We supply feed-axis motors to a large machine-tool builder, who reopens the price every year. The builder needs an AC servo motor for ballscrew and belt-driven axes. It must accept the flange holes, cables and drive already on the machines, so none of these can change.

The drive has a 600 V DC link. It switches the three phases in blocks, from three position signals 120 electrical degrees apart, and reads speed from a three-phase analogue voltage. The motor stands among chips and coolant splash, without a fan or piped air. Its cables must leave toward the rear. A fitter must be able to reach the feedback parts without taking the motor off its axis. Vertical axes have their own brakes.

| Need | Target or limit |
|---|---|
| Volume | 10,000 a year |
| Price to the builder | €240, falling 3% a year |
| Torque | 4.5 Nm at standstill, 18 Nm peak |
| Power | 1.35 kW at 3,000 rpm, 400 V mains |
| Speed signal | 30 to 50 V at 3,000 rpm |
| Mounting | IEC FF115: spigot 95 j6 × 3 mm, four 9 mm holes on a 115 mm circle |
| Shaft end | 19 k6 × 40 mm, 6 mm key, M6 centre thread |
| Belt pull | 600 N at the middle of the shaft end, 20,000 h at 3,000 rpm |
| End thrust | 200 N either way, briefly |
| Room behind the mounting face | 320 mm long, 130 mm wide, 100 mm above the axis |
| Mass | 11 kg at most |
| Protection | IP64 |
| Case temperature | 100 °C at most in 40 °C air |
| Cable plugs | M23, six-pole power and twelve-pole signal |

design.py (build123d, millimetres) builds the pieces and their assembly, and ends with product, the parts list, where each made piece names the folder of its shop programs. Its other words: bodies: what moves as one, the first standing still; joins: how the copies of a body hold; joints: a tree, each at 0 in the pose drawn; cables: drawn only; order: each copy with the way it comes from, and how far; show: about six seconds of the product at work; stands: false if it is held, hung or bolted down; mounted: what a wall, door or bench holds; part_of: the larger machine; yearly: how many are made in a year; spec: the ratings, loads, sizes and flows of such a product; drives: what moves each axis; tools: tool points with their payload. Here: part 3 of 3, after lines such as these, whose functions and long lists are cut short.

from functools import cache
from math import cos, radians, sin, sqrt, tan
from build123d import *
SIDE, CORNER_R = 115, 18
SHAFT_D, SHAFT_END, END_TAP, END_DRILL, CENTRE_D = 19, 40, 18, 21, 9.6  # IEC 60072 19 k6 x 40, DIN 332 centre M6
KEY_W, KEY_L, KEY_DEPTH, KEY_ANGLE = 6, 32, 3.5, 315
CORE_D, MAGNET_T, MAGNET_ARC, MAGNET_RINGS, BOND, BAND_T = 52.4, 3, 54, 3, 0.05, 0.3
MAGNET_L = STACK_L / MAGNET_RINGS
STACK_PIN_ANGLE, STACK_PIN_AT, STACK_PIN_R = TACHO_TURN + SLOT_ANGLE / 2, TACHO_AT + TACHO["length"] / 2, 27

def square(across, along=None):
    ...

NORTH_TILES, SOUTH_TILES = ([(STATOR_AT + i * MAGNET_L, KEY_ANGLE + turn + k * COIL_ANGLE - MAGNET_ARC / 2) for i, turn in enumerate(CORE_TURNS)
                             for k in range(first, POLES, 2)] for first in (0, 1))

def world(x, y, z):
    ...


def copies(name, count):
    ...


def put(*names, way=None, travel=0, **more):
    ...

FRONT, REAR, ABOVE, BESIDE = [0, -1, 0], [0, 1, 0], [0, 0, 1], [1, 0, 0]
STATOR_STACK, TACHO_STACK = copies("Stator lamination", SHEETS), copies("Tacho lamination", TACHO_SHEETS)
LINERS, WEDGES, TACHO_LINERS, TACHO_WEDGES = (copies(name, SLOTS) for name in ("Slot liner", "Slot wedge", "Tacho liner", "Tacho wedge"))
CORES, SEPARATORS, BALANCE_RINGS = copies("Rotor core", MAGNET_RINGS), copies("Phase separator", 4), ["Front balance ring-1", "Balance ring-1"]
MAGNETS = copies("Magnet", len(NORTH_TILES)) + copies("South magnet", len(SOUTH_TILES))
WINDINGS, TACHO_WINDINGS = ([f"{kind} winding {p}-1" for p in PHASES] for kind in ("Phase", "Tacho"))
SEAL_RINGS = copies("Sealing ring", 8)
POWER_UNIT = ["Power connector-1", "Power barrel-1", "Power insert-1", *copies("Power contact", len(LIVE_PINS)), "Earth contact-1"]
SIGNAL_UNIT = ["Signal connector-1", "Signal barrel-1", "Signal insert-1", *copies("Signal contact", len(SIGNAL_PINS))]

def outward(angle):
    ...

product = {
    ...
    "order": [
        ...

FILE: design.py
        {"group": "rotor", "steps": [
            put("Shaft"), put("Core key", way=outward(KEY_ANGLE), travel=10), *[put(core, way=REAR, travel=170 - k * MAGNET_L) for k, core in enumerate(CORES)],
            *[put(tile, way=outward(angle + MAGNET_ARC / 2), travel=15) for tile, (_, angle) in zip(MAGNETS, NORTH_TILES + SOUTH_TILES)],
            put("Front balance ring", way=FRONT, travel=125), put("Balance ring", way=REAR, travel=80),
            put("Rotor band", in_place="wound"), put("Bearing cap", way=FRONT, travel=85),
            put("Front bearing inner ring", "Front bearing outer ring", way=FRONT, travel=80), put("Circlip", way=FRONT, travel=65),
            put("Seal sleeve", way=FRONT, travel=65), put("Rear bearing inner ring", "Rear bearing outer ring", way=REAR, travel=45),
            put("Index pin-1", way=outward(KEY_ANGLE), travel=10)]},
        {"group": "rear end", "steps": [
            put("Rear shield"), put("Window grommet", way=FRONT, travel=15), put("Rear O-ring", way=FRONT, travel=15), put("Wave spring", way=FRONT, travel=30),
            put(*copies("Tie rod", 4), way=FRONT, travel=20)]},
        {"group": "board", "steps": [put("Hall board"), put("Board socket", "Thermistor socket", way=REAR, travel=10)]},
        {"group": "tacho stack", "steps": [
            put(TACHO_STACK[0]), *[put(sheet, way=REAR, travel=5) for sheet in TACHO_STACK[1:]], put(*TACHO_LINERS, way=REAR, travel=15),
            *[put(w, in_place="wound") for w in TACHO_WINDINGS], put(*TACHO_WEDGES, way=REAR, travel=20)]},
        {"group": "feedback stator", "steps": [
            put("Tacho carrier"), put("Index pin-2", way=outward(STACK_PIN_ANGLE), travel=10), put("@tacho stack", way=REAR, travel=35),
            put("@board", way=REAR, travel=10), put(*copies("Board screw", 3), way=REAR, travel=15)]},
        {"group": "cover", "steps": [put("End cover"), put("Cover gasket", way=FRONT, travel=10)]},
        {"group": "tacho rotor", "steps": [put("Tacho hub"), put("Tacho magnet", way=REAR, travel=30), put("Position magnet", way=REAR, travel=10)]},
        # The receptacles are wired on the bench, down to the phase socket, the earth lug and the harness plug, which then pass the shield's opening.
        {"group": "connectors", "steps": [
            put("Connector plate"), put(*copies("Connector gasket", 2), way=ABOVE, travel=10),
            put(*POWER_UNIT, way=ABOVE, travel=10), put(*copies("Connector screw", 4), way=ABOVE, travel=40),
            put(*SIGNAL_UNIT, way=ABOVE, travel=40), put(*copies("Connector screw", 8)[4:], way=ABOVE, travel=40)]},
        put("Front shield"), put("Shaft seal", way=REAR, travel=55), put("Bearing shim", way=REAR, travel=40), put("Front O-ring", way=REAR, travel=15),
        put("@rotor", way=REAR, travel=100), put(*SEAL_RINGS[:4], way=FRONT, travel=15), put(*copies("Cap screw", 4), way=FRONT, travel=45),
        put("@wound housing", way=REAR, travel=210), put("@rear end", way=REAR, travel=220),
        *[put(f"Tie nut-{k + 1}", path=[[0, -12, 0], [-x, 0, y]]) for k, (x, y) in enumerate(square(60))],
        put("@tacho rotor", way=REAR, travel=60), put("Hub washer", way=REAR, travel=35), put("Hub screw", way=REAR, travel=55),
        # Keys, pins and flats fix all poles to one another. The shaft is then driven, and the carrier trimmed until the Hall edges meet the motor's voltage.
        put("@feedback stator", way=REAR, travel=65), put(*copies("Servo clamp", 3), way=REAR, travel=60), put(*copies("Clamp screw", 3), way=REAR, travel=70),
        put("Plate gasket", way=ABOVE, travel=10), put("@connectors", way=ABOVE, travel=10), put(*copies("Plate screw", 4), way=ABOVE, travel=45),
        put("Earth lug", way=REAR, travel=60), put("Earth lock washer", way=REAR, travel=60), put("Earth screw", way=REAR, travel=70),
        put("Phase socket", way=REAR, travel=60), put(*copies("Socket screw", 2), way=REAR, travel=70),
        put("Phase plug", way=REAR, travel=50), put("Harness plug", "Thermistor plug", way=REAR, travel=30),
        put("@cover", way=REAR, travel=10), put(*SEAL_RINGS[4:], way=REAR, travel=10), put(*copies("Cover screw", 4), way=REAR, travel=20),
        put("Plug O-ring", way=BESIDE, travel=10), put("Screw plug", "Port plug", way=BESIDE, travel=15),
        put("Rating plate", way=BESIDE, travel=10), put(*copies("Drive rivet", 2), way=BESIDE, travel=10),
        put("Red disc", "Heat label", "Shock label", way=ABOVE, travel=10), put("Key", way=outward(KEY_ANGLE), travel=10),
    ],
    "show": [{"move": {"shaft": 720}, "seconds": 2.5}, {"move": {"shaft": 900}, "seconds": 1}, {"move": {"shaft": 900}, "seconds": 0.5},
             {"move": {"shaft": 0}, "seconds": 2}],
    "stands": False, "mounted": ["Front shield-1"], "part_of": "feed axis of a machine tool or robot",
    "spec": {
        "size": [SIDE, 330, 148], "grams": 8500,
        "volts": 400, "watts": 1350, "ip": 64,
        "mates": [["Front shield-1", "PCD 115"], ["Shaft-1", "M6"]],
        "loads": [{"joint": "shaft", "newton_metres": 18}, {"on": "Shaft-1", "newtons": 600, "way": [0, 0, -1], "at": world(0, 0, -SHAFT_END / 2)}],
    },
}
